**Background**

Machine shops want to load and unload machine tools with people working beside the robot and no fence between them. They need a six-axis collaborative robot arm that stands on a bench, carries a gripper with its part, and stops when it touches someone. Coolant and washing reach all of it.

**Goals**

- Payload 7 kg; reach 717 mm from the base's vertical axis to the wrist's centre.
- Held moments at the wrist: 16.6 N m about the forearm's axis and the wrist's bend, 9.4 N m about the tool's axis.
- Every axis turns at up to 250°/s; the controller holds the tool to 1 m/s.
- Travel of at least ±150° at the base, ±100° at the wrist's bend and ±300° at the tool.
- Repeatability of ±0.05 mm.
- A touch of 150 N anywhere on the moving arm is noticed, by means that meet ISO 13849-1, category 3.
- Air at 5 bar, switched on the arm for two double-acting gripper cylinders, and signals for the gripper, with no hose outside the arm.

**Constraints**

- 800 arms a year.
- Mass up to 60 kg.
- The foot stays within a 220 mm square and takes four M10 bolts on a 165 mm square.
- Tool face to ISO 9409-1-31.5-4-M5.
- All that lies ahead of the elbow passes a 130 mm square opening in a machine's guard, before the gripper's own cable is fitted.
- IP67, 0 to 45 °C.
- ISO 10218-1. If control fails, the three main axes are stopped mechanically from 250°/s with 7 kg on the tool face.
- The existing cabinet supplies six 200 V servo axes, 24 V for brakes, and two safety processors.
- The maker mills, turns, grinds, works sheet metal, paints and assembles. Its suppliers cast, forge, extrude, mould plastics and rubber, cut and form sheet, heat-treat, plate and build circuit boards.

## Design

### What a stretched arm has to hold

The links are 50 mm forward to the shoulder, 330 mm of upper arm, then 35 mm up and 335 mm out: 50 + 330 + √(335² + 35²) = 717 mm.

The payload weighs 68.7 N. Its 16.6 N m at the wrist puts its centre 242 mm beyond the bend axis. With the arm level, the load asks 68.7 × 0.667 + 16.6 = 62 N m of the shoulder. The arm's own weight adds an estimated 48, so J2 holds 110 N m. The same sum at the elbow gives 40 + 12 = 52 N m.

### Feeling a touch anywhere

| Option | A 150 N push | Verdict |
|---|---|---|
| Motor currents | 100 mm from J2 it gives 15 N m, beside 110 held and the gears' friction | too coarse |
| Torque sensor in each joint | a push through a joint's axis gives that joint nothing | blind spots, and six wider joints |
| One force sensor under the arm | passes through it wherever it lands, but a squeeze between two links cancels out | chosen |

The sensor is a steel cross in the foot. Four spokes, 12 mm wide and 16 mm deep, run from a 58 mm hub to 2.5 mm leaves, which let the cross grow with heat. A vertical 150 N puts 37.5 N on each spoke: 37.5 × 30 / 512 mm³ = 2.2 MPa, or about 10 microstrain. That is a small signal, and it is the price of a cross that also carries the whole arm. At J2's peak of 217 N m, two spokes see 1.7 kN × 36 mm / 512 mm³ = 120 MPa at the hub, before the corners add their share.

Two channels each have sixteen gauge pads, a board and a supply of their own. The cabinet compares them.

### Forks, and motors kept near the shoulder

| Choice | Alternative | Why it loses |
|---|---|---|
| Shoulder and elbow held in forks | links side by side | about 128 mm of offset puts 68.7 × 0.128 = 9 N m of steady twist into the arm, and the harness needs hollow gears at J2 and J3 |
| J3 motor 175 mm below the elbow, with a belt | motor at the elbow | adds 1.3 × 9.81 × 0.175 = 2.2 N m at J2, which has 4 to spare |
| J1 motor beside its axis | motor on the axis | blocks the cables' way up |
| Strain wave gears | planetary gears | 3 arcminutes of backlash at J1 is 0.7 mm at the tool |

At the shoulder and the elbow the gears lie on the left, the harness on the right. Hollow trunnions in the right side of each fork carry the moving link and let the cables through.

### Six axes, need against supply

| Axis | Needs, N m | Motor, total ratio | Gives, rated / peak |
|---|---|---|---|
| J1 | 46 | 400 W, 128:1 | 63 / 137 |
| J2 | 110 | 400 W, 120:1 | 114 / 217 |
| J3 | 52 | 200 W, 120:1 | 56 / 113 |
| J4 | 16.6 | 100 W, 120:1 | 22 / 43 |
| J5 | 16.6 | 100 W, 100:1 | 21 / 37 |
| J6 | 9.4 | 50 W, 100:1 | 10 / 28 |

J1 carries no weight. Its 46 N m bring an estimated 7.4 kg m² to 1 m/s at the tool in 0.2 s. At 250°/s its motor turns fastest, at 41.7 × 128 = 5,330 rpm, under the motors' 6,000.

J1's crossed-roller bearing takes 258 N m of tilt, against an estimated 125 at rest. A run-away into J2's stop gives about 5.8 kN × 54.5 mm = 316 N m, so its maker must confirm that shock, or J1 needs a larger unit. The wrist's two ball bearings stand 46.5 mm apart, so 16.6 N m about the forearm loads each with 357 N.

The J5 motor is 74 mm long and lies across the forearm, which keeps that link 100.5 mm wide.

### Cables through turning joints

The harness rises through a 25 mm tube in J1, passes the J2 and J3 trunnions, and goes through a 15 mm tube in J4. It is held on both sides of J1 to J4, with at least 245 mm free to twist at each. J6's leads cross the wrist's bend in a clock spring. Nothing inside the arm crosses J6, so the tool can turn ±360°.

A 4 mm air tube feeds two valves in the forearm, with four M5 ports on top beside a 12-pin tool socket.

### Stopping a run-away

At 250°/s J1 brings ½ × 7.4 × 4.36² = 70 J. A 12 mm steel pin in the base rocks against hard polyurethane pads when the ends of a groove under the turret meet it. J2 has a screw point between two pads, and J3 a sleeved bolt that meets the fork. The pads and the sleeve spring back from a stop at 1 m/s. A full run-away crushes them, and they are replaced. But J1's drive, still pushing with 137 N m over the pad's 16°, adds 38 J, and the pad takes only 75 in all.

### Pieces at 800 a year

| Pieces | Material | Process | What it asks of the shape |
|---|---|---|---|
| Base, turret, upper arm, elbow housing, forearm, wrist body | aluminium A356-T6 | sand cast on cores, milled, painted | walls near 5 mm, draft, 2 mm of stock on most machined faces |
| Foot | cast iron | sand cast, milled | no core |
| Sensor flexure | 42CrMo4 | turned, milled | windows open from above |
| Sensor plate | S355 | plasma cut, milled | flat |
| Shoulder, arm and elbow covers, battery lid | PC-ABS | injection moulded | draft, even walls |
| Forearm covers | PBT-GF30 | injection moulded | 2 mm walls |
| Gaskets, sensor seal, clamp liners | foam; NBR at the connector | die cut | flat |
| Hub, trunnions, shafts, J5 sleeve and cap, J2 adapter, wrist cap, tool flange | C45 | turned, some then milled | fits that must agree share a chucking |
| J3 cap, J6 adapter, pulleys | 6061-T6 | turned; pulley teeth milled | round |
| Motor plates, connector plate; harness clamps | S235; DC01 | laser cut; clamps also bent | slots in the motor plates, for belt tension |
| J1 stop pin; J1 and J2 stop pads | 42CrMo4; TPU | turned; milled | plain outlines |
| Cable tubes | acetal | turned | flange at one end |
| Sensor boards | FR4 | assembled boards | rings |

Sand cores form the closed, hollow links that a die with drawn steel cores can't release. Motors, gears, bearings, lip seals, belts, valves, connectors and screws are bought.

### Building it, and getting back in

The sensor goes into the foot first. The turret and the J1 drive join the base on the bench, and the base is then bolted to the sensor plate. The upper arm drops between the turret's cheeks, and its hub and trunnion enter from outside. The elbow, with the forearm already on it, follows in the same way, then the wrist. The motors' leads are fed through the joints on the way. The harness plug, clamps and covers come last, with a leak test.

The J3 to J6 motors are reached behind a cover or cap. Three things are awkward. The J1 motor and the sensor are reached only with the base off its plate; the J1 and J4 belts go round the harness, so a plug must be pulled to change one; and the J2 motor comes out only with its joint.

### Check against the brief

| Target | Verdict |
|---|---|
| 7 kg, 717 mm | reach met; payload not shown: on the arm's estimated weight J2 holds 110 of 114 N m and J3 52 of 56, so the links are to be weighed and both drives tested, and a motor that falls short enlarged |
| Wrist moments | J4 and J5 met, with 22 and 21 N m rated; J6 has only 6 % spare, and its 10 N m rest on an assumed gear efficiency, which must be measured before release |
| 250°/s | met by the gearing, 5,330 of 6,000 rpm; torque at that speed to be tested |
| 1 m/s at the tool | left to the controller; to be tested |
| Travel | met by the joints: ±170°, ±120°, ±360°; whether hoses outside can follow the wrist to ±100° and the tool to ±300° is to be tested |
| ±0.05 mm | to be tested |
| 150 N touch, category 3 | missed for a hand caught between two links: the safety processors must end every fold while a hand still has room, also where the forearm or wrist nears the turret or base, and the close-in reach that this costs is to be worked out; the wrist must bend ±100°, which leaves no room for fingers, so it needs a touch sensor of its own there, and bigger connectors, as the harness has no free pins; otherwise to be tested; both channels share one flexure, so a fatigue sum with its corners and the stops' shocks must rule out its breaking; the foot feels nothing |
| Air and signals | two valves, four ports and a 12-pin socket, whose lead also serves the valves: met as far as the forearm; missed beyond it, where the gripper's hoses and cable run outside past J5 and J6; flow to be tested. Hoses inside would take a hollow J6 drive and a new wrist: will the buyer accept four outside from the forearm on? |
| 60 kg | met on an estimate of 53 kg |
| Foot and bolts | met, 190 mm square, holes on 165 mm |
| Tool face | met: four M5 on a 31.5 mm circle, 40 mm pilot, 20 mm recess, 5 mm pin hole |
| 130 mm opening | met without hoses: 113 mm high over the tool socket, 100.5 mm wide; with four hoses outside, to be checked |
| IP67, 0 to 45 °C | to be tested; the foam ring round the sensor is the doubtful seal, and a moulded rubber one must replace it if it leaks. Coolant and washing rust the blackened wrist cap, tool flange and cover screws, which must be plated, and may crack the PC-ABS covers, which are to be soaked in coolant while screwed down |
| Mechanical stops, ISO 10218-1 | not met yet; J2's pad is reckoned for just the 97 J that it gets, and a load at its full 242 mm overhang brings J1 about 89 J, more than the 75 J reckoned for its pad. Both stops must be stronger, pads, pin and screw alike, and J3's checked, for that overhang with the drives still pushing; then all three are to be tested |
| Cabinet | met for six 200 V motors, 24 V brakes and two sensor channels; 5 V for the sensor, 24 V for valves and tool, inputs for the wrist's touch sensor, and joint angles safe enough for the fold limits are to be confirmed |
| 800 a year | processes suit it; not costed |

J4 to J6 have only the controller's limits.

I haven't yet worked the fold limits, the wrist's touch sensor, the stronger stops and the plating into the model below, and it can't be released without them. The hoses wait for the buyer's answer.

design.py (build123d, millimetres) builds the pieces and their assembly, and ends with product, the parts list, where each made piece names the folder of its shop programs. Its other words: bodies: what moves as one, the first standing still; joins: how the copies of a body hold; joints: a tree, each at 0 in the pose drawn; stops: copies that meet at the end of a range; couples: gears, screws, belts and cables; cables: drawn only; order: each copy with the way it comes from, and how far; show: about six seconds of the product at work; stands: false if it is held, hung or bolted down; mounted: what a wall, door or bench holds; carries: the load of its use; yearly: how many are made in a year; spec: the ratings, loads, sizes and flows of such a product; drives: what moves each axis; tools: tool points with their payload. Part 1 of 5:

FILE: design.py
"""Each link has its own frame: x forward, y to the robot's left, z up, with the arm upright and the forearm level.
Belts run on the left side, the harness on the right."""
import functools
import math
from typing import NamedTuple

from build123d import *


class Bolts(NamedTuple):
    """A bolt circle: how many, on what diameter, which metric thread, and the first one's angle."""
    count: int
    pcd: float
    m: int
    start: float = 0

    def spots(self, centre=(0, 0)):
        return [polar(self.pcd / 2, self.start + 360 * k / self.count, centre) for k in range(self.count)]


class Cut(NamedTuple):
    """A machined feature. The tool comes from the side `way` and works from `top` to `bottom`, both measured along that axis."""
    kind: str  # face, pocket, slot (an arc), sink, bore (H7) or opening (milled), both with a lead-in, line (H7, bored through another bore), back (back-faced through a bore), drill, dimple, countersink, ream or tap
    name: str
    way: str
    spots: list
    top: float
    bottom: float
    size: object  # a diameter; or (length, width, corner radius); or a slot's (radius, width, first and last angle)
    island: float = 0  # the diameter that a sink or a bore leaves standing in its middle


class Motor(NamedTuple):
    """An AC servo motor. Its face is at z = 0 and its shaft points up."""
    watts: int
    square: float
    corners: float
    pilot: float
    bolts: Bolts
    flange: float
    stator: float
    brake: tuple  # diameter, length
    encoder: tuple
    shaft: tuple  # its seat's diameter, and its length from the face
    grams: int
    barrel: float = 0  # the diameter of a round stator


class CupUnit(NamedTuple):
    """A strain wave reducer with a cup flexspline. Its back is at z = 0 and its output face at z = length."""
    body: float
    length: float
    flange: tuple  # diameter, from, to
    bolts: Bolts
    output: tuple  # diameter, thickness
    spigot: tuple  # diameter, height
    output_bolts: Bolts
    back: tuple  # opening, wall
    shaft: float
    ratio: int
    grams: tuple  # circular spline, flexspline, wave generator
    hole: float  # through the middle of the output
    face: float = 0  # the output face's diameter, where it is smaller than the flexspline
    cam: tuple = ()  # in a long cup: the wave generator's width, its hub's diameter, and where that ends
    socket: tuple = ()  # diameter and depth of a seat in the output, for a spigot that is screwed on from inside the cup


class GearSet(NamedTuple):
    """A flat strain wave component set, which runs in its joint's own bearings. The flexspline's boss stands on z = 0."""
    spline: tuple  # the circular spline's outside and width
    bolts: Bolts
    cup: tuple  # the flexspline's outside and wall
    length: float
    boss: tuple  # diameter, thickness, bore
    output_bolts: Bolts
    shaft: float
    ratio: int
    grams: tuple  # circular spline, flexspline, wave generator


class HollowUnit(NamedTuple):
    """A hollow-shaft strain wave reducer with a hat flexspline. The inner ring's face is at z = 0."""
    outside: float
    height: float
    bolts: Bolts
    inner: float
    pilot: float
    inner_bolts: Bolts
    neck: tuple  # diameter, height
    tube_bolts: Bolts
    shaft: tuple  # outside, bore, length below the face
    ratio: int
    grams: tuple  # circular spline, flexspline, wave generator


class Trunnion(NamedTuple):
    """A hollow stub axle. Its flange bears at z = 0 and its spigot points down."""
    bore: float
    spigot: tuple  # diameter, and how far the bearing lies from the flange
    flange: tuple  # diameter, thickness
    bolts: Bolts
    bearing: tuple  # bore, outside, width
    washer: float  # the wave washer or shim between its shoulder and the bearing
    countersunk: bool = False


class Pulley(NamedTuple):
    """A timing pulley with one rim. The teeth run from z = 0 to width, the rim lies below."""
    pitch: int
    teeth: int
    bore: float
    width: float
    rim: float
    set_screw: tuple
    key: tuple  # DIN 6885 A: width and height, length

    @property
    def outside(self):
        return round(self.pitch * self.teeth / math.pi - 2 * PITCH_LINE[self.pitch], 2)


class Pad(NamedTuple):
    """A curved stop pad in a groove about z. It is struck at angle 0 and has room to swell; the bulb at its far end is pressed into the groove's end."""
    r: float
    groove: tuple  # width, depth
    width: float
    height: float
    span: float  # degrees from its face to the middle of the bulb


class Wave(NamedTuple):
    """A wave spring washer."""
    strip: float
    fitted: float
    free: float
    waves: int


class Clip(NamedTuple):
    """A lined cable clip that hangs on a standoff. It opens on a hinge and snaps shut round the harness."""
    bundle: float
    offset: float  # from its screw to the bundle
    m: int
    standoff: float

    @property
    def drop(self):
        return self.standoff + self.bundle / 2 + CLIP_WALL


def polar(r, angle, centre=(0, 0)):
    return centre[0] + r * math.cos(math.radians(angle)), centre[1] + r * math.sin(math.radians(angle))


def grid(us, vs):
    return [(u, v) for u in us for v in vs]


# ---- Axes
PEDESTAL = 90
J2_AT = (50, 330)  # forward of J1, above the base's underside
UPPER_ARM, ELBOW_RISE, FOREARM, FLANGE = 330, 35, 335, 80
J3_AT, J4_AT, J5_AT = (0, UPPER_ARM), (0, ELBOW_RISE), (FOREARM, 0)
POSE = {"J1": -21, "J2": -26, "J3": 33, "J4": 0, "J5": 19, "J6": 0}
RANGE = {"J1": (-170, 170), "J2": (-66, 100), "J3": (-195, 70), "J4": (-190, 190), "J5": (-120, 120), "J6": (-360, 360)}
# The controller holds the tool to 1 m/s, so only a folded arm turns at the full 250 degrees a second.
SPEED, PAYLOAD, WRIST_LOADS = 250, 7, {"J4": 16.6, "J5": 16.6, "J6": 9.4}

# ---- Shop sizes
STOCK, DRAFT, WALL, ROOT, LEAD, PLAY = 2, 1, 5, 3, 0.5, 0.04  # machining stock, degrees, cast wall, its root radius, lead-in chamfer, play of a pilot
GASKET, GASKET_GAP, RIM, SCREW_INSET = 1.5, 1, 6, 6.5  # foam gasket free, and squeezed as far as the limiters let it; a cover seat's width; cover screws from its edge
SCREW_BOSS = 10  # round an M4 hole in turret and upper arm: slim enough to freeze with the wall
LIMITER, KNURL = {3: (3.2, 4.5), 4: (4.3, 6)}, 0.1  # the brass sleeves that the cover screws tighten on: bore and outside
EDGE_BREAK = 0.3  # on cut edges that a hand meets
SELF_CENTRE = 0.3  # round a trunnion: its bearing centres it before its screws are tightened
TIGHT, SLIDING = 0.02, 0.02  # a bearing's seat under its size; a shaft under its hub's or its bearing's bore
MARK = 2, 1  # the dimples on both sides of each joint, which line up at its zero: diameter and depth
PITCH = {3: 0.5, 4: 0.7, 5: 0.8, 6: 1, 8: 1.25, 9.7: 0.907, 10: 1.5, 12: 1.5, 16: 1.5}
CLEAR = {3: 3.4, 4: 4.5, 5: 5.5, 6: 6.6, 8: 9, 10: 11}
SINK = {3: 6, 4: 8, 5: 9.5, 6: 11, 8: 14}
COUNTERSUNK = 6.7  # ISO 10642: the head of M3
WASHER = {3: (3.2, 9, 0.8), 5: (5.3, 10, 3), 6: (6.4, 18, 1.6), 10: (10.5, 20, 2)}  # bore, outside, thickness: M10 to ISO 7089, M3 and M6 to ISO 7093; M5 is a thick, hardened one
KEYWAY = {3: (1.8, 1.4), 5: (3, 2.3)}  # DIN 6885: depth in the shaft and in the hub. Servo motors have a 3 mm key on an 8 mm shaft, and the hollow shafts' walls bear no more
HEAD = {3: (5.5, 2.5), 4: (7, 3), 5: (8.5, 4), 6: (10, 5), 8: (13, 6), 10: (16, 8)}  # ISO 4762: head, key
PITCH_LINE, GROOVE = {3: 0.38, 5: 0.57}, {3: (2, 1.3), 5: (3, 2.2)}  # HTD 3M and 5M: belt cord above the tips; groove width and depth
MIDDLE = [(0, 0)]

# ---- The harness lies in six lanes and two layers: power and brake in the first, the encoder's pairs in the second. Tool lead and air tube share a lane
LANES, LANE, LAYER, BEND = ["J2", "J3", "J4", "J6", "J5", "tool"], 6, 4.8, 3.2  # the bend radius in diameters
THICK_LEAD, THIN_LEAD, ENCODER_LEAD, EARTH_LEAD = 5.5, 4.5, 4, 2.5


def lane(name):
    return LANE * (LANES.index(name) - 2.5)


def elbow_lane(name):
    """Four lanes go on past the upper arm."""
    return lane(name) - LANE


# ---- Bought drives
MOTOR_400 = Motor(400, 60, 76, 50, Bolts(4, 70, 4, 45), 7, 50, (54, 21), (40, 24), (14, 25), 1700)
MOTOR_200 = Motor(200, 60, 76, 50, Bolts(4, 70, 4, 45), 7, 36, (48, 21), (40, 24), (14, 25), 1300)
MOTOR_100 = Motor(100, 40, 52, 30, Bolts(4, 46, 3, 45), 5, 37, (33, 20), (30, 17), (8, 14), 600)
MOTOR_50 = Motor(50, 35, 46, 26, Bolts(4, 40, 3, 45), 5, 32, (32, 24), (30, 19), (6, 16), 420, 34)
MOTOR_PILOT, SHAFT_STEP, SHAFT_FLATS = 2.5, 3, (0.5, 1)  # a shaft's shoulder is so much larger than its seat; the flats' depth on shafts under 10 and on larger ones
TERMINAL, MOTOR_SOCKET, SOCKET_PITCH = (10, 15, 18), (6, 2), 7  # a motor's terminal block; its two keyed sockets' width and depth
MOTOR_PLUG, PLUG_SEAT = 8, 4.8  # the height of the plug that is screwed on it, and of the seat for its screw
J1_UNIT = HollowUnit(110, 22, Bolts(8, 100, 4, 22.5), 84, 60, Bolts(8, 72, 5, 22.5), (70, 14), Bolts(3, 37, 3), (38, 29, 30), 80, (540, 1180, 380))
J4_UNIT = HollowUnit(80, 20, Bolts(8, 71, 3, 22.5), 60, 40, Bolts(8, 50, 4, 22.5), (50, 12), Bolts(3, 27, 3), (25, 19, 36), 80, (240, 520, 150))
# J2 and J3 have long cups, half their diameter deep, as the high-torque series of sizes 25 and 20 has
J2_UNIT = CupUnit(88, 48, (112, 29, 37), Bolts(12, 100, 5), (64, 13), (0, 0), Bolts(8, 44, 6), (58, 4), 14, 120, (1250, 330, 290), 20, cam=(12, 28, 21.5))
J3_UNIT = CupUnit(66, 40, (82, 0, 8), Bolts(8, 74, 4, 22.5), (52, 11), (24, 3), Bolts(8, 40, 5, 22.5), (24, 4), 10, 120, (560, 220, 200), 16, cam=(10, 18, 28.5))
J5_UNIT = GearSet((60, 5), Bolts(8, 54, 3), (43.2, 0.6), 12.5, (27.2, 2, 11), Bolts(8, 19.5, 4, 22.5), 15, 100, (55, 20, 25))
J6_UNIT = CupUnit(49.5, 26.5, (62, 0, 21), Bolts(6, 56, 3, 30), (43.2, 15.5), (0, 0), Bolts(8, 19.5, 3, 22.5), (42, 2), 6, 100, (230, 170, 60), 10, 39, socket=(26, 7))
END_SCREWS = {"J2": (6, 16), "J3": (5, 12), "J6": (3, 8)}  # with a washer, each clamps a wave generator on its shaft
TRUNNION_WAVE, SHIM = Wave(0.5, 1.6, 3.5, 4), 0.5
J5_INPUT_SHIM, J5_END_PLAY = 0.75, 0.05  # this shim takes the wave generator's thrust, and is picked to leave its shaft so much play
J2_TRUNNION = Trunnion(63, (75, 15), (92, 4), Bolts(6, 84, 4), (70, 90, 10), TRUNNION_WAVE.fitted)
J3_TRUNNION = Trunnion(44, (55, 20), (76, 4), Bolts(6, 66, 4), (50, 65, 7), TRUNNION_WAVE.fitted)
J5_TRUNNION = Trunnion(30, (40, 10), (55, 3), Bolts(6, 47, 3), (35, 44, 5), SHIM, True)
J5_MAIN_BEARING = 50, 62, 6
J3_INPUT_BEARING, J3_PILOT_BEARING, J5_INPUT_BEARING, J5_PILOT_BEARING = (15, 28, 7), (8, 16, 5), (12, 21, 5), (5, 11, 5)  # one on each side of a wave generator
SEALS = {"J1": (110, 124, 7), "J2": (75, 90, 5), "J3": (55, 65, 4), "J4": (80, 92, 6), "J5 left": (63, 71, 4), "J5 right": (40, 47, 4), "J6": (40, 47, 4)}
J1_SEAL, J2_SEAL, J3_SEAL, J4_SEAL, J5_LEFT_SEAL, J5_RIGHT_SEAL, J6_SEAL = SEALS.values()
PULLEY_20, PULLEY_32 = Pulley(5, 20, 14, 10, 1.5, (4, 6), (5, 10)), Pulley(5, 32, 38, 10, 1.5, (3, 3), (3, 10))
PULLEY_24, PULLEY_36 = Pulley(3, 24, 8, 7, 1.5, (3, 5), (3, 6)), Pulley(3, 36, 25, 7, 1.5, (3, 3), (3, 6))
RIM_RISE, BELT_BACK = 2, {3: 1.2, 5: 1.7}
J1_SPAN, J3_SPAN, J4_SPAN, J5_SPAN = 59.2, 175, 47.6, 102  # belts 250-5M, 450-5M, 186-3M, 276-3M
TENSION, TUBE_FLANGE = 1.5, 3  # the motor plates' slots, each way; the cable tubes' flanges

# ---- Pedestal
PLATE, PLATE_CORNER, ANCHORS = 190, 14, grid((-82.5, 82.5), (-82.5, 82.5))
FOOT_PLATE, FOOT_EDGE, FOOT_TOP, FOOT_FLATS, FOOT_CHAMFER, FOOT_ROOM = 15, 1, 72, 84, 21, 136
FOOT_PANEL = 92, 3  # a raised panel on each side: its length, and how far it stands out
SENSOR_GAP, SENSOR_SEAL = GASKET_GAP, (142, 162)  # only a soft foam ring bridges the gap
# The flexure is a cross. Each spoke ends on a thin leaf between two bolted blocks, which lets it grow with heat and puts its greatest bending at the hub, under the gauges.
FLEXURE, FLEXURE_RING, FLEXURE_HUB, FLEXURE_SEAT, FLEXURE_HEIGHT, FLEXURE_TURN = 132, 21, 56, 15, 60, -22.5
SPOKE, SPOKE_DEPTH, SPOKES, LEAF, LEAF_SPAN, WINDOW_CORNER, BLOCK_CORNER = 12, 16, (0, 90, 180, 270), 2.5, 50, 3.5, 10
BLOCK_BOLTS, HUB_BOLTS, BOARD_BOLTS = [Bolts(4, 116, 6, 45 + side) for side in (-10, 10)], Bolts(6, 38, 8), Bolts(4, 116, 3, 22.5)
BLOCK_DOWELS, HUB_DOWEL_AT, HUB_DOWEL = [polar(46, angle) for angle in (45, 135)], polar(22.5, 30), (5, 16)  # they clock foot, flexure and sensor plate, one way only
BOARD, BOARD_HOLE, BOARD_THICK, BOARD_LIFTS, BOARD_STUD = 130, 72, 1.6, (20, 6), 5  # one board for each of the sensor's two channels
GAUGE, GAUGE_ROWS, GAUGE_PLUGS, SENSOR_SOCKET_Z = (4.5, 6, 1.5), (34, 39), (45, 135, 225, 315), 63  # a row of four pads round each spoke for each channel
BASE_DOWELS, DOWEL = [(60, -84), (60, 84)], (6, 16)
DOWEL_SLOT = 6.02, 7  # the second dowel of each pair stands in a slot that points at the first, and takes up the scatter in their distance: width and length

# ---- Base
BASE_FLANGE, BASE_TOP, BASE_FOOT_R, BASE_TOP_R, BASE_WALL = 16, 170, 91, 84, 6
BOX_BACK, BOX_TOP, BOX_HALF, BOX_ROOT = -100, 152, 63, (-18, 84)
DECK_UNDER, DECK = 150, 160
BOX_INSIDE, SILL = -94, (-88, 12)  # the box's back wall; under it a sill, so deep and high, lies on the sensor plate and closes the base
# J1's stop: a pin stands loose in a socket and rocks between two pads. Its head runs in a groove under the turret, whose ends meet it
J1_PAD, J1_PIN, J1_PIN_FOOT, J1_SOCKET = Pad(71, (13, 18), 9, 17, 33), (12, 57), (8, 8), (11, 5)
J1_PIN_FLOOR, J1_ROCK, J1_GROOVE = 122, 9, 8  # the socket's floor; the degrees that the pin's well reaches each way; the depth of the turret's groove
OVERRUN, PAD_PRESS, PAD_NECK = 1.5, 0.3, 3.5  # degrees from the end of J1's and J2's ranges to their stops; a pad's bulb over its groove's width, and the radius at its neck
J1_MOTOR_WAY, J1_MOTOR_FACE, J1_BELT, J1_PLATE, J1_POSTS = 165, 118, 130, 4, Bolts(4, 96, 4, 45)
PANEL, PANEL_Z, PANEL_WINDOW = (114, 144, 4), 78, (92, 124, 9)
PANEL_SCREWS = grid((-52, 52), (PANEL_Z - 65, PANEL_Z, PANEL_Z + 65))
PLUG_AT, PLUG, PLUG_CUTOUT, PLUG_SCREWS = (-24, 64), (43, 113, 26), (35, 86), grid((-16, 16), (-51.5, 51.5))  # size 16 B housing
PLUG_DEPTH, CASE_FLANGE, PANEL_GASKET, PANEL_GAP = 12, 1.5, 1, 0.8
HARNESS_PLUG, HARNESS_AT, HARNESS_TONGUE, HARNESS_SCREWS = (24, 50, 12), (PLUG_AT[0], 48), (18, 32, 3), grid((0,), (-21, 21))  # on the main plug's back
AIR_AT, AIR_THREAD, EARTH_AT = (-24, 133.5), 9.7, (12, 26)  # G1/8
AIR_STUD, AIR_BORE, AIR_TUBE, AIR_UNION, ELBOW_MOUTH = 10, 4, 4, 17, (24, 60, 20)  # the mouth's height, angle and length
LUG, LUG_BARREL, NUT = (10, 0.8), (8, 4, 9), (8, 4.7)  # the earth lug's barrel: offset, diameter, length
BASE_CLIP, FOREARM_CLIP, CLIP_WALL, CLIP_TAB = Clip(24, 22, 4, 30), Clip(14, 12, 3, 12), 2, 1.6
LID_FACE, LID_AT, LID, LID_SCREWS = 91, (5, 74), (84, 108, 8), grid((-34.5, 34.5), (-46, 46))
LID_WALL = 2
CELL, CELL_SPOTS, CELL_CASE = (26.2, 50), grid((-13.6, 13.6), (-13.6, 13.6)), (58, 53)  # IEC LR14
CAP_SCREWS, CASE_SCREWS = grid((0,), (-36, 36)), grid((16,), (-35, 35))  # the case stays on its own two when the cap is off

# ---- Turret. Rows are height, back, front, half width and fullness; circles are x, z and radius.
TURRET_FOOT, TURRET_SOLE, TURRET_FLOOR = 172, 185, 190
SKIRT = [(166, -85, 84, 83, 2), (189, -79, 83, 87, 2.3), (212, -69, 81, 89, 3.2), (235, -55, 78, 89, 4.2), (258, -39, 79, 88, 4.8), (281, -24, 82, 86, 5)]
CHEEK, CHEEK_FLAT = ((*J2_AT, 65), (6, 241, 50)), ((*J2_AT, 44), (20, 268, 30))
CHEEK_IN, CHEEK_SEAM, CHEEK_OUT = 78.5, 91, 117.5
SADDLE, SADDLE_CORNER, VALLEY_FOOT, VALLEY_LEAN, VALLEY_R = 252, 20, (84, 182), 26, 170
CHEEK_SCREWS = [(0, 118), (0, 18), (0.65, 325), (1, 258), (0.9, 162)]  # how far from the first circle to the second, and the angle there
EYE_SPOTS, EYE_BOSS, EYE_THREAD = grid((-39, 39), (191,)), 16, 17  # for M8 eyebolts to DIN 580 or JIS B 1168
J2_TRUNNION_SEAT, HUB, HUB_FLANGE, HUB_SCREWS = -86, 62, (85, 10), Bolts(8, 72, 5, 22.5)
BUFFER, BUFFER_STUD, BUFFER_SPOTS = (15, 10), (4, 6), grid((36,), (-12, 12))  # they catch the barrel when hub and trunnion are drawn
# J2's stop: the plain point of a screw through the right cheek runs in a groove in the barrel's end, between two pads
J2_STOP, J2_POINT, J2_STOP_ANGLE, J2_PAD = (12, 12.5), (10, 17), 205, Pad(54.5, (11, 15), 8, 14.5, 66)
TURRET_EARTH, TURRET_LUG, FLAT_LUG = (70, 273), 150, (9, 0.8, 4, 7, 14)  # the earth screw, and the way its lug points; the lug's ring, thickness, and barrel's diameter, start and end
CLAMP, CLAMP_SCREWS, CHEEK_CLAMP_AT = (42, 13, 10, 1), (-29, 29), (24, 266)  # inside width, height, strip width, thickness
LINER = 6  # foam under each clamp, which the cables press into
CROWN = [(0, 0), (0.2, 0.05), (0.4, 0.18), (0.6, 0.39), (0.8, 0.66), (1, 1)]  # the covers' bevel: height, and how far it has drawn in
COVER_WALL, COVER_SEAT = 3, 4
COVER_ROOT = 1.5  # inside the thin covers, between wall and roof
GATE_WIDTH, GATE_SHARE, GATE_SCAR = 6, 0.6, 0.2  # a cover's gate: its depth as a share of the wall, and how far its stub stands out

# ---- Upper arm
BARREL_R, BARREL_END, BARREL_STOCK, BARREL_BLEND, PRONG_BLEND = 65, 76, 3, 8, 6
TRUNK = [(0, -62, 62, 73, 2.8), (40, -63, 57, 73, 2.8), (80, -64, 51, 73, 2.9), (120, -66, 46, 78, 3.1), (160, -66, 44, 83, 3.5), (200, -63, 46, 84, 3.5), (240, -60, 48, 84, 3.5)]
PRONG, PRONG_FLAT = ((*J3_AT, 52), (-10, 157, 51)), ((*J3_AT, 33), (-10, 157, 32))
PRONG_IN, PRONG_SEAM, PRONG_OUT, PRONG_BOSS = 70, 88, 113.5, (44, 63)
CROTCH, CROTCH_CORNER, SCOOP_FOOT, SCOOP_LEAN, SCOOP_R = 207, 30, (50, 84), 24, 66
PRONG_LEAN = math.degrees(math.atan2(PRONG[0][0] - PRONG[1][0], PRONG[0][1] - PRONG[1][1]))
PRONG_SCREWS = [(0, 0), (0, 90), (0, 180), (1, 180), (1, 270), (1, 0)]
PRONG_LUG, PRONG_LUG_SPOTS = 6.5, [polar(66, way * 25 - 90 - PRONG_LEAN, J3_AT) for way in (1, -1)]  # two cast lugs on the left prong, under the elbow
ARM_PLUG_AT, ARM_PLUG_SEAT = (35, 109), -54
ARM_PLUG_WALL = 2.5  # round and under the equipment screw's counterbore, toward the sealed inside
J2_SEAT, J2_ADAPTER, ADAPTER_SCREWS, ADAPTER_RING = 58, (86, 7), Bolts(4, 78, 4), (1.5, 1.15)
J3_SEAT, J3_MOTOR_FACE, J3_PLATE, J3_LEAN, J3_BELT = 76, 82, 4, 5, 96
J3_MOTOR_AT = polar(J3_SPAN, -90 - J3_LEAN, J3_AT)
J3_PLATE_SCREWS, BRIDGE, PRONG_CLAMP_AT = grid((42, 62), (-23, 23)), (190, 226), (-7, 208)
TRUNK_CLAMP_AT, RIB_SEAT, RIB, J2_TURN = (-10, 140), -45, (12, 8), 60  # a rib across the trunk, so high and at its bosses so thick, takes the clamp on J2's moving side; J2's plug leans back, clear of the harness
J3_CAP, J3_CAP_PILOT, J3_CAP_NOSE = 4, (40, 2), (36, 7)

# ---- Elbow
ELBOW_FRONT, ELBOW_BACK, ELBOW_HALF, ELBOW_WIDE, ELBOW_EDGE = 94, -42, 50, 61, 5
ELBOW_TOP, ELBOW_UNDER, ELBOW_BOTTOM, ELBOW_PEAK, ELBOW_SLOPE = 85, -15, -43, -31, 56
CHIN = ((0, 0, 46), (36, -25, 24))
ELBOW_WINDOW, ELBOW_SCREWS = (76, 99, 8), grid((-43, 43), (-35, 60))
ELBOW_COVER_Z, ELBOW_MOUTHS = 13, (-135, 135, -45, 45)  # the cover's screw wells open toward its corners
ELBOW_COVER = [(0, -55, 55, 49.5, 8), (8, -53, 44, 48.5, 10), (16, -48, 32, 46.5, 12), (24, -39, 19, 42, 13), (32, -24, 4, 33, 12)]  # height, from, to, half width, corner
STOPPER, STOPPER_AT, STOPPER_BOSS, STOPPER_SEAT = (24, 17), polar(89.5, 23), 12, 67  # it meets the left prong at 70.8 degrees down and 198 up
STOPPER_CORE, STOPPER_COLLAR, STOPPER_HEAD, STOPPER_STUD = 14, 2, (16, 1.5), (12, 12.5)
ELBOW_LANES, ELBOW_PLUG, ELBOW_POST = (-16, 66), (28, 16, (-16, -2, 12)), 30  # the in-line connector: its middle; its depth, height and the y of its ends and joint; its standoffs
J3_OUTPUT_WALL, J4_DECK_UNDER, J4_DECK, J4_MOTOR_FACE, J4_BELT, J4_PLATE, J4_POSTS = 36, 67, 75, 32, 39, 3, Bolts(4, 62, 3, 45)

# ---- Forearm and wrist
FOREARM_ROOT, ROOT_HALF, TIP_R, FOREARM_CROWN = 95, 49, 43.5, 2  # at the cover seams; the crown in degrees
FOREARM_SEAMS, FOREARM_SIDES, FOREARM_THREAD = (-40, 42), (-46.5, 54), 5.8
FOREARM_SCREWS = [*grid((102,), (-42, 42)), *grid((219,), (-40, 40)), *grid((FOREARM,), (-37.5, 37.5)), (FOREARM + 37.5, 0)]
FOREARM_PANEL, PANEL_RISE, FOREARM_COVER_WALL, FOREARM_SEATS = ((157, 0, 30), (*J5_AT, 29)), 1.5, 2, (2, 4)
FORK, FORK_FACED, FORK_END, RAMP = (-29, 33), 104, (280, 22), 40  # the prongs' inner faces, and the diameter to which they are faced; the ramps in degrees
RELIEF = 37, 26, 42.5  # for the nose as it swings: half width, height at the back, and radius round the prongs' tips
SOCKET_AT, SOCKET_SEAT = (208, 0), 45.5
VALVE, VALVE_AT, VALVE_TOP, VALVE_INLET, VALVE_CLIP = (72, 20, 19), (147, 12), 40, (16, 29), (170, 12)  # the inlet's y and z on its front end
PORT_BAR, PORT_PITCH, PORT_FACE = (54, 12, 3.5), 11, 49.5  # the valve's ports stand out through a window, with room for M5 fittings of 8 across flats
PORTS = [(VALVE_AT[0] + PORT_PITCH * k, VALVE_AT[1]) for k in range(-2, 3)]  # four outlets, then the exhaust
PORT_SCREWS = [(VALVE_AT[0] + x, VALVE_AT[1]) for x in (-32.5, 32.5)]
J5_SEAT, J5_TRUNNION_SEAT, J5_MOTOR_FACE, J5_PLATE, J5_BELT, J5_PLATE_SCREWS = 38.5, -34, 36, 3, 42.5, grid((-9, 9), (-30, 30))
J5_CAP, J5_CAP_BOLTS = (65, 18, 3), [Bolts(4, 70, 3, 35), Bolts(4, 70, 3, 55)]  # its square flange's side, corner radius and thickness
J5_MOTOR_AT = (FOREARM - J5_SPAN, 0)
J5_MARK = 12  # the zero marks lie so far behind the axis, clear of the cover screws
WRIST, WRIST_SIDES, NOSE_R, NOSE_FACE = ((0, 0, 39), (-21, 0, 29)), (FORK[0] + 1, FORK[1] - 1), 34.5, 45
J5_OUTPUT, J5_BOSS, J5_SLEEVE_BORE, NOSE_BORE, J6_ROOM, WRIST_ROOM = 25, 28, 45.5, 47, 37, 28
J6_ADAPTER = 4, 2, 5  # its spigot, its floor, and the collar that shows
CAP, CAP_FACE = 70, 76
TOOL_PILOT, TOOL_RECESS, TOOL_BOLTS, TOOL_PIN = 40, (20, 4), Bolts(4, 31.5, 5, 45), 5  # ISO 9409-1-31.5-4-M5
DRIVE_PIN, DRIVE_PIN_AT, TOOL_GAP, TOOL_RELIEF = (3, 6), (-TOOL_BOLTS.pcd / 2, 0), 0.3, 3  # the pin clocks the flange, which seats on its spigot; room in the reducer under the tool's screws
DRIVE_PIN_SEAT = 2.5  # its depth in the flange: the drill's point stays clear of the tool face
# J6's leads cross J5 in a clock spring: a flat cable, 20 x 0.2 and 300 long, lies coiled between a hub on the motor's socket and a case in the trunnion's bore
REEL, REEL_HUB, REEL_ENDS, REEL_FLANGE, REEL_SCREWS = 29.6, 18, (-20, -43), 2.5, Bolts(2, 47, 3, 90)
REEL_TAIL, REEL_PLUG, REEL_LEADS = (12, 30), 10, -40.3  # the width and reach of its socket, the length of the plug in it, and the y of the leads


# ---- Outlines and features
PLANES = {"X": Plane.YZ, "Y": Plane.XZ, "Z": Plane.XY}


def sign(way):
    return 1 if way[0] == "+" else -1


def point(axis, at, spot):
    """The point at `at` along an axis; spot gives its two other coordinates."""
    u, v = spot
    return Vector({"X": (at, u, v), "Y": (u, at, v), "Z": (u, v, at)}[axis[-1]])


def on(way, at, spots=MIDDLE):
    """Places on a face that looks toward `way`."""
    return [Plane(point(way, at, spot), PLANES[way[1]].x_dir, point(way, sign(way), (0, 0))).location for spot in spots]


def turned_by(spots, angle, centre=(0, 0)):
    return [polar(math.hypot(u, v), math.degrees(math.atan2(v, u)) + angle, centre) for u, v in spots]


def disc(centre, r):
    return Wire.make_circle(r, Plane((*centre, 0)))


def outline(corners):
    """A polygon; a third number rounds that corner."""
    bends = []
    for before, corner, after in zip(corners[-1:] + corners[:-1], corners, corners[1:] + corners[:1]):
        r, here = corner[2] if len(corner) > 2 else 0, Vector(*corner[:2])
        u, v = ((Vector(*p[:2]) - here).normalized() for p in (before, after))
        half = math.radians(u.get_angle(v)) / 2
        bends.append((here + u * r / math.tan(half), here + (u + v).normalized() * (r / math.sin(half) - r), here + v * r / math.tan(half)))
    edges = []
    for bend, following in zip(bends, bends[1:] + bends[:1]):
        if bend[0] != bend[2]:
            edges.append(Edge.make_three_point_arc(*bend))
        edges.append(Edge.make_line(bend[2], following[0]))
    return Wire(edges)


def oblong(centre, length, width, r=0):
    if 2 * r in (length, width):
        return lozenge([(centre[0] + way * (length / 2 - r), centre[1] + way * (width / 2 - r), r) for way in (1, -1)])
    return outline([(centre[0] + u * length / 2, centre[1] + v * width / 2, r) for u, v in ((-1, -1), (1, -1), (1, 1), (-1, 1))])


def lozenge(circles, inset=0):
    """The outline of a band round two circles."""
    (p, r), (q, s) = ((Vector(x, z), radius - inset) for x, z, radius in circles)
    along, lean = (q - p).normalized(), (r - s) / (q - p).length
    left, right = (along * lean + Vector(-along.Y, along.X) * way * math.sqrt(1 - lean**2) for way in (1, -1))
    return Wire([Edge.make_three_point_arc(p + left * r, p - along * r, p + right * r), Edge.make_line(p + right * r, q + right * s),
                 Edge.make_three_point_arc(q + right * s, q + along * s, q + left * s), Edge.make_line(q + left * s, p + left * r)])


def arc_slot(centre, r, width, first, last):
    """The outline of a round-ended slot along an arc."""
    outer, inner = ([polar(r + way * width / 2, angle, centre) for angle in (first, (first + last) / 2, last)] for way in (1, -1))
    tips = [polar(width / 2, angle + way * 90, polar(r, angle, centre)) for angle, way in ((first, -1), (last, 1))]
    return Wire([Edge.make_three_point_arc(*ends) for ends in (outer, (outer[2], tips[1], inner[2]), inner[::-1], (inner[0], tips[0], outer[0]))])


def between(first, second, share):
    return tuple(a + (b - a) * share for a, b in zip(first, second))


def rim_spots(circles, screws, turn=0):
    return [polar(between(*circles, share)[2] - SCREW_INSET, angle + turn, between(*circles, share)) for share, angle in screws]


def section(z, back, front, half, fullness):
    """A rounded section across z. Fullness 2 is an ellipse, 5 nearly square; a little of the ellipse stays in, for draft."""
    points = []
    for angle in range(90, 450, 15):
        c, s = polar(1, angle)
        r = 0.9 * (abs(c) ** fullness + abs(s) ** fullness) ** (-1 / fullness) + 0.1
        points.append(((back + front) / 2 + (front - back) / 2 * r * c, half * r * s, z))
    return Face(Wire([Edge.make_spline(points, periodic=True, parameters=list(range(len(points) + 1)))]))


def sections(rows, wall=0):
    return [section(z, back + wall, front - wall, half - wall, fullness) for z, back, front, half, fullness in rows]


def lofted(faces):
    with BuildPart() as body:
        loft(faces)
    return body.solid()


def slab(wire, axis, start, end, taper=0):
    """An outline extruded along an axis from start to end, drawing in by the taper."""
    profile = Face(wire)
    with BuildPart() as body:
        extrude(profile if profile.normal_at().Z > 0 else -profile, abs(end - start), taper=taper)
    forward = PLANES[axis].z_dir.dot(point(axis, end - start, (0, 0))) > 0
    return Pos(point(axis, start, (0, 0))) * (PLANES[axis] * (body.solid() if forward else body.solid().mirror(Plane.XY)))


def rods(axis, start, end, spots, r, taper=0):
    return [slab(disc(spot, r), axis, start, end, taper) for spot in spots]


def lean(length, angle=DRAFT):
    return length * math.tan(math.radians(angle))


def flat_at(d):
    """How far a shaft's flat lies from its axis."""
    return d / 2 - SHAFT_FLATS[d >= 10]


def half_section(corners):
    """The section of a turned piece from (diameter, z) corners; a third number chamfers that corner."""
    return Plane.XZ * Face(Wire.make_polygon([(d / 2, z) for d, z in chamfered(corners)]))


def chamfered(corners):
    points = []
    for before, corner, after in zip(corners[-1:] + corners[:-1], corners, corners[1:] + corners[:1]):
        here = Vector(corner[0] / 2, corner[1])
        ends = [here + (Vector(p[0] / 2, p[1]) - here).normalized() * corner[2] for p in (before, after)] if len(corner) > 2 else [here]
        points += [(2 * p.X, p.Y) for p in ends]
    return points


def drilled_past(cut):
    """How much deeper than its thread or its reamed length a hole is drilled."""
    return {"tap": 3 * PITCH.get(cut.size, 1), "ream": 2}.get(cut.kind, 0)


def drill_size(cut):
    return {"tap": round(cut.size - PITCH.get(cut.size, 1), 2), "ream": cut.size - 0.2}.get(cut.kind, cut.size)


def cutter(cut):
    """The room that a round feature takes, hanging below z = 0."""
    d, depth = cut.size, abs(cut.top - cut.bottom)
    if cut.kind in ("tap", "ream"):
        core, floor = drill_size(cut), -depth - drilled_past(cut)
        corners = [(0, 1), (d, 1), (d, -depth), (core, -depth), (core, floor), (0, floor - 0.3 * core)]
    elif cut.kind in ("bore", "opening"):
        corners = [(cut.island, 1), (d + 2 * LEAD, 1), (d + 2 * LEAD, 0), (d, -LEAD), (d, -depth), (cut.island, -depth)]
    elif cut.kind == "dimple":
        corners = [(0, 1), (d, 1), (d, -depth), (0, -depth - 0.3 * d)]
    elif cut.kind == "countersink":
        corners = [(0, 0), (d, 0), (0, -d / 2)]
    else:
        corners = [(cut.island, 0), (d, 0), (d, -depth), (cut.island, -depth)]
    return Solid.revolve(half_section(corners), 360, Axis.Z)


def machine(cuts):
    """Takes machined features off the piece that is being built: faces first, then seats and bores, then holes."""
    for kinds in (("face", "back"), ("pocket", "slot", "sink", "countersink"), ("bore", "opening", "line"), ("drill", "dimple", "ream", "tap")):
        rooms = []
        for cut in (cut for cut in cuts if cut.kind in kinds):
            if cut.kind in ("face", "pocket"):
                rooms += [slab(oblong(spot, *cut.size), cut.way[1], cut.top, cut.bottom) for spot in cut.spots]
            elif cut.kind == "slot":
                rooms += [slab(arc_slot(spot, *cut.size), cut.way[1], cut.top, cut.bottom) for spot in cut.spots]
            else:
                rooms += [place * cutter(cut) for place in on(cut.way, cut.top, cut.spots)]
        if rooms:
            add(rooms, mode=Mode.SUBTRACT)


def tapped(name, way, bolts, top, depth, centre=(0, 0)):
    return Cut("tap", name, way, bolts.spots(centre), top, top - sign(way) * depth, bolts.m)


def cleared(name, way, bolts, top, bottom, centre=(0, 0)):
    return Cut("drill", name, way, bolts.spots(centre), top, bottom, CLEAR[bolts.m])


def sunk(name, way, bolts, top, bottom, centre=(0, 0)):
    return Cut("sink", name, way, bolts.spots(centre), top, bottom, SINK[bolts.m])


def zero_mark(axis, way, top, spot):
    return Cut("dimple", f"{axis} zero mark", way, [spot], top, top - sign(way) * MARK[1], MARK[0])


def keyway(p, way, middle):
    """The keyway for pulley p in a shaft along z."""
    (width, length), r = p.key, sign(way) * p.bore / 2
    return Cut("pocket", "keyway", way, [(0, middle)], r, r - sign(way) * KEYWAY[width][0], (width, length, width / 2))


def seam(body, first, second):
    """The edges along which two solids of a body run into each other."""
    return [edge for edge in body.edges() if max(first.distance_to(edge @ 0.5), second.distance_to(edge @ 0.5)) < 0.001]


def ridge(axis, at, way, reach=200):
    """All that lies beyond a face which is drafted both ways from y = 0."""
    corners = [(at - way * lean(reach), -reach), (at, 0), (at - way * lean(reach), reach), (at + way * reach, reach), (at + way * reach, -reach)]
    return slab(outline(corners), "Z", -reach, reach) if axis == "X" else slab(outline([(y, z) for z, y in corners]), "X", -reach, reach)


def trough(foot, angle, r, start, end):
    """A round scoop whose bottom line runs up from foot (x, z), leaning back by the angle. r is (its radius, a wall under it)."""
    radius, wall = r
    return Pos(foot[0], 0, foot[1]) * Rot(0, -angle, 0) * slab(disc((radius, 0), radius + wall), "Z", start, end)


def fork(half, floor, corner, reach=500):
    """The open room between two prongs, along x."""
    return slab(outline([(-half, reach), (-half, floor, corner), (half, floor, corner), (half, reach)]), "X", -130, 150)


def crown(rim, flat, height, wall=0):
    """Sections of a cover's bevel from its rim to its flat top; with a wall, those of the room inside."""
    faces = []
    for rise, drawn in CROWN:
        circles = [between(*pair, drawn) for pair in zip(rim, flat)]
        faces.append(Pos(0, 0, (height - wall) * rise) * Face(lozenge(circles, wall * (1 - 0.7 * rise**2))))
    return faces


# ---- Foot: the lower half of the force sensor's housing
BLOCK_SPOTS = [spot for bolts in BLOCK_BOLTS for spot in bolts.spots()]
FLEXURE_SPOTS, FOOT_DOWELS = turned_by(BLOCK_SPOTS, FLEXURE_TURN), turned_by(BLOCK_DOWELS, FLEXURE_TURN)
FOOT_CUTS = [
    Cut("face", "underside", "-Z", MIDDLE, -STOCK - 1, 0, (PLATE + 4, PLATE + 4)),
    Cut("drill", "anchor holes", "-Z", ANCHORS, 0, FOOT_PLATE + 1, CLEAR[10]),
    Cut("tap", "flexure screws", "-Z", FLEXURE_SPOTS, 0, FLEXURE_SEAT + 5, BLOCK_BOLTS[0].m),
    Cut("face", "rim", "+Z", MIDDLE, FOOT_TOP + STOCK + 1, FOOT_TOP, (2 * FOOT_FLATS, 2 * (FOOT_FLATS + FOOT_PANEL[1]))),
    Cut("sink", "flexure seat", "+Z", MIDDLE, FLEXURE_SEAT + 2 * STOCK + 1, FLEXURE_SEAT, FLEXURE),
    Cut("ream", "flexure dowels", "+Z", FOOT_DOWELS, FLEXURE_SEAT, FLEXURE_SEAT - DOWEL[1] / 2, DOWEL[0]),
    Cut("sink", "anchor seats", "+Z", ANCHORS, FOOT_PLATE + 1, FOOT_PLATE - STOCK, 21),
    Cut("sink", "socket seat", "-X", [(0, SENSOR_SOCKET_Z)], -FOOT_FLATS - 1, -FOOT_FLATS + 3, 16),
    Cut("tap", "sensor socket", "-X", [(0, SENSOR_SOCKET_Z)], -FOOT_FLATS + 3, -FOOT_ROOM / 2 + 3, 12),
]


@functools.cache
def foot_casting():
    a, b, (length, rise) = FOOT_FLATS, FOOT_FLATS - FOOT_CHAMFER, FOOT_PANEL
    side = [(a, b), (b, a), (length / 2 + rise + 1, a), (length / 2, a + rise)]
    half = side + [(-x, y) for x, y in side[::-1]]
    with BuildPart() as casting:
        plate = slab(oblong((0, 0), PLATE, PLATE, PLATE_CORNER), "Z", -STOCK, FOOT_PLATE, DRAFT)
        plate = plate.fillet(FOOT_EDGE, plate.edges().group_by(Axis.Z)[-1])
        body = slab(outline([(way * x, way * y, 5) for way in (1, -1) for x, y in half]), "Z", FOOT_PLATE, FOOT_TOP + STOCK, DRAFT)
        add([plate, body])
        fillet(seam(casting, plate, body), ROOT)
        floor, top = FLEXURE_SEAT + STOCK, FOOT_TOP + STOCK
        revolve(half_section([(0, floor), (FOOT_ROOM, floor, 2), (FOOT_ROOM + 2 * lean(top - floor, 1.5), top), (0, top)]), mode=Mode.SUBTRACT)
    return casting.solid()


def make_foot():
    with BuildPart() as foot:
        add(foot_casting())
        machine(FOOT_CUTS)
    return foot.part


# ---- Base: holds the J1 drive, the connector plate and the encoder cells
J1_POST_SPOTS = turned_by(J1_POSTS.spots(), J1_MOTOR_WAY)
J1_DECK_SPOTS = turned_by(J1_UNIT.inner_bolts.spots(), J1_MOTOR_WAY)
LID_SPOTS, CAP_SPOTS, CASE_SPOTS = (turned_by(spots, 0, LID_AT) for spots in (LID_SCREWS, CAP_SCREWS, CASE_SCREWS))
J1_PIN_SPOT, J1_PAD_FLOOR = (J1_PAD.r, 0), BASE_TOP - J1_PAD.groove[1]
J1_PAD_FACE = math.degrees(math.asin((J1_PIN[0] / 2 - 0.2) / J1_PAD.r))  # the pads press on the pin and hold it upright
BASE_CUTS = [
    Cut("face", "underside", "-Z", [(-5, 0)], -STOCK - 1, 0, (PLATE + 14, PLATE + 4)),
    Cut("drill", "flange bolts", "-Z", ANCHORS, 0, BASE_FLANGE + 1, CLEAR[10]),
    Cut("ream", "dowel", "-Z", BASE_DOWELS[:1], 0, DOWEL[1] / 2 + 1, DOWEL[0]),
    Cut("pocket", "dowel slot", "-Z", BASE_DOWELS[1:], 0, DOWEL[1] / 2 + 1, (*DOWEL_SLOT, DOWEL_SLOT[0] / 2)),
    Cut("sink", "washer seats", "+Z", ANCHORS, BASE_FLANGE + 1, BASE_FLANGE - STOCK, 21),
    Cut("face", "top", "+Z", MIDDLE, BASE_TOP + STOCK + 1, BASE_TOP, (2 * BASE_TOP_R + 2, 2 * BASE_TOP_R + 2)),
    Cut("bore", "seal seat", "+Z", MIDDLE, BASE_TOP, BASE_TOP - J1_SEAL[2], J1_SEAL[1]),
    Cut("sink", "deck", "+Z", MIDDLE, BASE_TOP - J1_SEAL[2], DECK, J1_UNIT.outside + 4),
    Cut("bore", "reducer pilot", "+Z", MIDDLE, DECK, DECK_UNDER - STOCK - 1, J1_UNIT.pilot),
    Cut("back", "screw seat under the deck", "+Z", MIDDLE, DECK_UNDER, DECK_UNDER - STOCK - 2, 105),
    Cut("drill", "reducer screws", "+Z", J1_DECK_SPOTS, DECK, DECK_UNDER - 1, CLEAR[J1_UNIT.inner_bolts.m]),
    Cut("tap", "motor standoffs", "+Z", J1_POST_SPOTS, DECK, DECK_UNDER - 2, J1_POSTS.m),
    Cut("slot", "groove for J1's pads", "+Z", MIDDLE, BASE_TOP, J1_PAD_FLOOR, (J1_PAD.r, J1_PAD.groove[0], -J1_PAD_FACE - J1_PAD.span, J1_PAD_FACE + J1_PAD.span)),
    Cut("slot", "well for J1's stop pin", "+Z", MIDDLE, J1_PAD_FLOOR, J1_PIN_FLOOR + J1_SOCKET[1], (J1_PAD.r, J1_PAD.groove[0], -J1_ROCK, J1_ROCK)),
    Cut("sink", "stop pin's socket", "+Z", [J1_PIN_SPOT], J1_PIN_FLOOR + J1_SOCKET[1], J1_PIN_FLOOR, J1_SOCKET[0]),
    Cut("face", "connector plate seat", "-X", [(0, BOX_TOP / 2)], BOX_BACK - 6, BOX_BACK, (2 * BOX_HALF + 6, BOX_TOP + 6)),
    Cut("pocket", "connector window", "-X", [(0, PANEL_Z)], BOX_BACK, BOX_BACK + 9, PANEL_WINDOW),
    Cut("tap", "connector plate screws", "-X", PANEL_SCREWS, BOX_BACK, BOX_BACK + 9, 4),
    Cut("pocket", "battery lid seat", "+Y", [LID_AT], LID_FACE + 6, LID_FACE, (LID[0] + 12, LID[1] + 7, 9)),
    Cut("pocket", "battery window", "+Y", [LID_AT], LID_FACE, LID_FACE - 9, (CELL_CASE[0] + 1, CELL_CASE[0] + 1, 9)),
    Cut("tap", "battery lid screws", "+Y", LID_SPOTS, LID_FACE, LID_FACE - 9, 4),
    Cut("tap", "battery case screws", "+Y", CAP_SPOTS + CASE_SPOTS, LID_FACE, LID_FACE - 7.5, 3),
    zero_mark("J1", "+X", BASE_TOP_R, (0, BASE_TOP - 4)),
]


def box_outline(inset):
    back, (root_x, root_y) = BOX_BACK - STOCK - lean(BOX_TOP), BOX_ROOT
    return outline([(back + inset, inset - BOX_HALF, 5), (root_x, inset - root_y), (root_x, root_y - inset), (back + inset, BOX_HALF - inset, 5)])


@functools.cache
def base_skin():
    with BuildPart() as skin:
        add(slab(box_outline(0), "Z", -STOCK, BOX_TOP, DRAFT))
        for way in (1, -1):  # the box's shoulders slope down to its sides
            add(slab(outline([(way * 48, BOX_TOP + 2), (way * 96, BOX_TOP - 24), (way * 96, BOX_TOP + 2)]), "X", -120, 0), mode=Mode.SUBTRACT)
        fillet([edge for edge in skin.edges() if edge.center().Z > BOX_TOP - 20], ROOT)
        root = BASE_FOOT_R - (BASE_FOOT_R - BASE_TOP_R) * (BASE_FLANGE + STOCK) / (BASE_TOP + 2 * STOCK)
        rim = root + ROOT + 0.5  # the blend into the flange
        revolve(Plane.XZ * Face(outline([(0, -STOCK), (rim, -STOCK), (rim, BASE_FLANGE), (root, BASE_FLANGE, ROOT), (BASE_TOP_R, BASE_TOP + STOCK), (0, BASE_TOP + STOCK)])))
        add(slab(oblong((0, 0), PLATE, PLATE, PLATE_CORNER), "Z", -STOCK, BASE_FLANGE, DRAFT))
        lid_top = LID_AT[1] + LID[1] / 2 + 1
        add(slab(oblong((LID_AT[0], LID_FACE - 16.5), LID[0] + 6, 40, 3), "Z", LID_AT[1] - LID[1] / 2 - 5, lid_top, DRAFT))
    return skin.solid()


@functools.cache
def base_room():  # the cored inside
    under = DECK_UNDER - STOCK
    with BuildPart() as room:
        add(slab(box_outline(BASE_WALL + 1), "Z", -STOCK - 1, BOX_TOP - 7, DRAFT))
        for way in (1, -1):
            add(slab(outline([(way * 42, BOX_TOP - 2), (way * 96, BOX_TOP - 31), (way * 96, BOX_TOP - 2)]), "X", -120, 0), mode=Mode.SUBTRACT)
        sill, high = SILL
        add(slab(outline([(-120, -10), (sill, -10), (sill, high), (BOX_INSIDE, high + 4), (BOX_INSIDE, BOX_TOP), (-120, BOX_TOP)]), "Y", -90, 90), mode=Mode.SUBTRACT)
        foot, top = 2 * (BASE_FOOT_R - BASE_WALL), 2 * (BASE_TOP_R + 1 - BASE_WALL)
        revolve(half_section([(0, -STOCK - 1), (foot, -STOCK - 1), (top, under, 4), (0, under)]))
        add(slab(oblong(LID_AT, CELL_CASE[0] + 4, CELL_CASE[0] + 4, 8), "Y", 40, LID_FACE - 6))
        bosses = [*rods("X", BOX_BACK - 5, BOX_BACK + 16, PANEL_SCREWS, 6.5), *rods("Y", LID_FACE - 16, LID_FACE, LID_SPOTS + CAP_SPOTS + CASE_SPOTS, 5.5)]
        add(bosses, mode=Mode.SUBTRACT)
        add(slab(arc_slot(*MIDDLE, J1_PAD.r + 2, J1_PAD.groove[0] + 2 * WALL + 4, -J1_ROCK, J1_ROCK), "Z", J1_PIN_FLOOR - WALL, DECK_UNDER), mode=Mode.SUBTRACT)
    return room.solid()


def make_base():
    with BuildPart() as base:
        add(base_skin())
        add(base_room(), mode=Mode.SUBTRACT)
        machine(BASE_CUTS)
    return base.part


# ---- Turret: two cheeks on a saddle
CHEEK_SPOTS = rim_spots(CHEEK, CHEEK_SCREWS)
J1_TOP = DECK + J1_UNIT.height
CHEEK_CLAMP_SPOTS = [(CHEEK_CLAMP_AT[0] + x, CHEEK_CLAMP_AT[1]) for x in CLAMP_SCREWS]
J2_STOP_SPOT = [polar(J2_PAD.r, J2_STOP_ANGLE, J2_AT)]

J1_GROOVE_END = RANGE["J1"][1] + OVERRUN - math.degrees((J1_PAD.groove[0] - J1_PIN[0]) / 2 / J1_PAD.r)
TURRET_CUTS = [
    Cut("face", "cover seat", "-Y", [(30, 288)], -CHEEK_SEAM - STOCK - 2, -CHEEK_SEAM, (180, 224)),
    Cut("sink", "trunnion seat", "-Y", [J2_AT], -CHEEK_SEAM, J2_TRUNNION_SEAT, J2_TRUNNION.flange[0] + 0.5),
    Cut("opening", "trunnion bore", "-Y", [J2_AT], J2_TRUNNION_SEAT, -CHEEK_IN + 1, J2_TRUNNION.spigot[0] + SELF_CENTRE),
    tapped("trunnion screws", "-Y", J2_TRUNNION.bolts, J2_TRUNNION_SEAT, 10, J2_AT),
    Cut("tap", "J2 stop screw", "-Y", J2_STOP_SPOT, -CHEEK_SEAM, -CHEEK_IN + 1, J2_STOP[0]),
    Cut("tap", "cover screws", "-Y", CHEEK_SPOTS, -CHEEK_SEAM, -CHEEK_SEAM + 8.5, 4),
    Cut("tap", "harness clamp", "-Y", CHEEK_CLAMP_SPOTS, -CHEEK_SEAM, -CHEEK_SEAM + 8, 4),
    Cut("tap", "earth screw", "-Y", [TURRET_EARTH], -CHEEK_SEAM, -CHEEK_SEAM + 8.5, 4),  # its seat is left bare
    Cut("tap", "right lifting eyes", "-Y", EYE_SPOTS, -CHEEK_SEAM, -CHEEK_SEAM + EYE_THREAD, 8),
    Cut("sink", "hub seat", "+Y", [J2_AT], CHEEK_OUT + 6, CHEEK_OUT - HUB_FLANGE[1], HUB_FLANGE[0] + 0.5),
    Cut("bore", "hub bore", "+Y", [J2_AT], CHEEK_OUT - HUB_FLANGE[1], CHEEK_IN - 1, HUB),
    tapped("hub screws", "+Y", HUB_SCREWS, CHEEK_OUT - HUB_FLANGE[1], 13, J2_AT),
    Cut("tap", "left lifting eyes", "+Y", EYE_SPOTS, CHEEK_SEAM, CHEEK_SEAM - EYE_THREAD, 8),
    Cut("face", "underside", "-Z", MIDDLE, SKIRT[0][0] - 1, TURRET_FOOT, (176, 176)),
    Cut("bore", "reducer seat", "-Z", MIDDLE, TURRET_FOOT, J1_TOP, J1_UNIT.outside),
    tapped("reducer screws", "-Z", J1_UNIT.bolts, J1_TOP, 11),
    Cut("slot", "J1 stop groove", "-Z", MIDDLE, TURRET_FOOT, TURRET_FOOT + J1_GROOVE, (J1_PAD.r, J1_PAD.groove[0], -J1_GROOVE_END, J1_GROOVE_END)),
    Cut("tap", "buffers", "+Z", BUFFER_SPOTS, SADDLE, SADDLE - 8, BUFFER_STUD[0]),
    zero_mark("J1", "+X", SKIRT[0][2] - 0.5, (0, TURRET_FOOT + 4)),
    zero_mark("J2", "+X", J2_AT[0] + CHEEK[0][2], (-CHEEK_IN - 4, J2_AT[1])),
]


@functools.cache
def turret_skin():
    with BuildPart() as skin:
        loft(sections(SKIRT))
        add(ridge("Z", TURRET_FOOT - STOCK - lean(84), -1), mode=Mode.SUBTRACT)
        add(slab(lozenge(CHEEK, -lean(CHEEK_SEAM - 30)), "Y", -30, -CHEEK_SEAM - STOCK, DRAFT))
        add(slab(lozenge(CHEEK, -lean(CHEEK_SEAM - 30)), "Y", 30, CHEEK_SEAM, DRAFT))
        left = [Plane.XZ.offset(-CHEEK_SEAM) * Pos(0, 0, -2 * face.center().Z) * face for face in crown(CHEEK, CHEEK_FLAT, CHEEK_OUT - CHEEK_SEAM)]
        loft(left)
        add([*rods("Y", 62, CHEEK_SEAM, EYE_SPOTS, EYE_BOSS / 2 + 1, 2), *rods("Y", -62, -CHEEK_SEAM - STOCK, EYE_SPOTS, EYE_BOSS / 2 + 1, 2)])
    return skin.solid()


@functools.cache
def turret_gap(wall=0):
    """The room between the cheeks, with the valley that runs down the saddle's front."""
    half = CHEEK_IN + wall
    with BuildPart() as gap:
        add(trough(VALLEY_FOOT, VALLEY_LEAN, (VALLEY_R, wall), -25, 120))
        add(fork(half + 0.3, SADDLE - wall, SADDLE_CORNER + wall))
        add(slab(disc(J2_AT, BARREL_R + 2 + wall), "Y", -100, 100))
        add(slab(oblong((10, 290), 240, 260), "Y", -half, half), mode=Mode.INTERSECT)
    return gap.solid()


@functools.cache
def turret_room():  # the cored inside
    with BuildPart() as room:
        loft(sections(SKIRT, WALL))
        add(slab(oblong((0, 0), 200, 200), "Z", 150, TURRET_SOLE), mode=Mode.SUBTRACT)
        add(slab(lozenge(CHEEK, RIM), "Y", -45, -CHEEK_SEAM - STOCK - 1))
        (x, z, r), (flat_x, flat_z, flat_r) = CHEEK[1], CHEEK_FLAT[1]
        add(slab(disc((x, z), r - RIM), "Y", 45, CHEEK_SEAM))
        loft([Plane.XZ.offset(-y) * Face(disc(*circle)) for y, circle in ((CHEEK_SEAM, ((x, z), r - RIM)), (CHEEK_OUT - RIM, ((flat_x - 2, flat_z - 6), flat_r - RIM)))])
        add(turret_gap(WALL), mode=Mode.SUBTRACT)
        add(rods("Z", 160, TURRET_FLOOR, MIDDLE, J1_UNIT.outside / 2 + RIM), mode=Mode.SUBTRACT)
        add(rods("Z", 160, TURRET_FLOOR + 1, MIDDLE, J1_UNIT.neck[0] / 2 + 3))
        add(rods("Y", -74, -100, CHEEK_SPOTS, SCREW_BOSS / 2), mode=Mode.SUBTRACT)
        add(rods("Y", -80, J2_TRUNNION_SEAT - STOCK, [J2_AT], J2_TRUNNION.flange[0] / 2), mode=Mode.SUBTRACT)
        add(slab(oblong(CHEEK_CLAMP_AT, 70, SCREW_BOSS, 3), "Y", -78, -100), mode=Mode.SUBTRACT)
        add([*rods("Y", 64, 92, EYE_SPOTS, 7.5), *rods("Y", -64, -92, EYE_SPOTS, 7.5), *rods("Z", SADDLE - 14, SADDLE, BUFFER_SPOTS, 6)], mode=Mode.SUBTRACT)
        add([*rods("Y", -78, -100, J2_STOP_SPOT, J2_STOP[0]), *rods("Y", -78, -100, [TURRET_EARTH], 6.5)], mode=Mode.SUBTRACT)
    return room.solids().sort_by(SortBy.VOLUME)[-1]


def make_turret():
    with BuildPart() as turret:
        add(turret_skin())
        add(turret_gap(), mode=Mode.SUBTRACT)
        add(turret_room(), mode=Mode.SUBTRACT)
        machine(TURRET_CUTS)
    return turret.part


# ---- Upper arm: the shoulder barrel, a waisted trunk and the elbow fork
PRONG_SPOTS = rim_spots(PRONG, PRONG_SCREWS, -PRONG_LEAN)
J3_PLATE_SPOTS = turned_by(J3_PLATE_SCREWS, 90 - J3_LEAN, J3_MOTOR_AT)
PRONG_CLAMP_SPOTS = [(PRONG_CLAMP_AT[0] + x, PRONG_CLAMP_AT[1]) for x in CLAMP_SCREWS]
TRUNK_CLAMP_SPOTS = [(TRUNK_CLAMP_AT[0] + x, TRUNK_CLAMP_AT[1]) for x in CLAMP_SCREWS]
J2_BEARING_FACE = J2_TRUNNION_SEAT + J2_TRUNNION.spigot[1]
J2_BEARING_FLOOR = J2_BEARING_FACE + J2_TRUNNION.bearing[2]
J2_PAD_FACES = [J2_STOP_ANGLE + end + way * (OVERRUN + math.degrees(math.asin(J2_POINT[0] / 2 / J2_PAD.r))) for end, way in zip(RANGE["J2"], (-1, 1))]
J2_GROOVE_ENDS, J2_PAD_FLOOR = (J2_PAD_FACES[0] - J2_PAD.span, J2_PAD_FACES[1] + J2_PAD.span), J2_PAD.groove[1] - BARREL_END
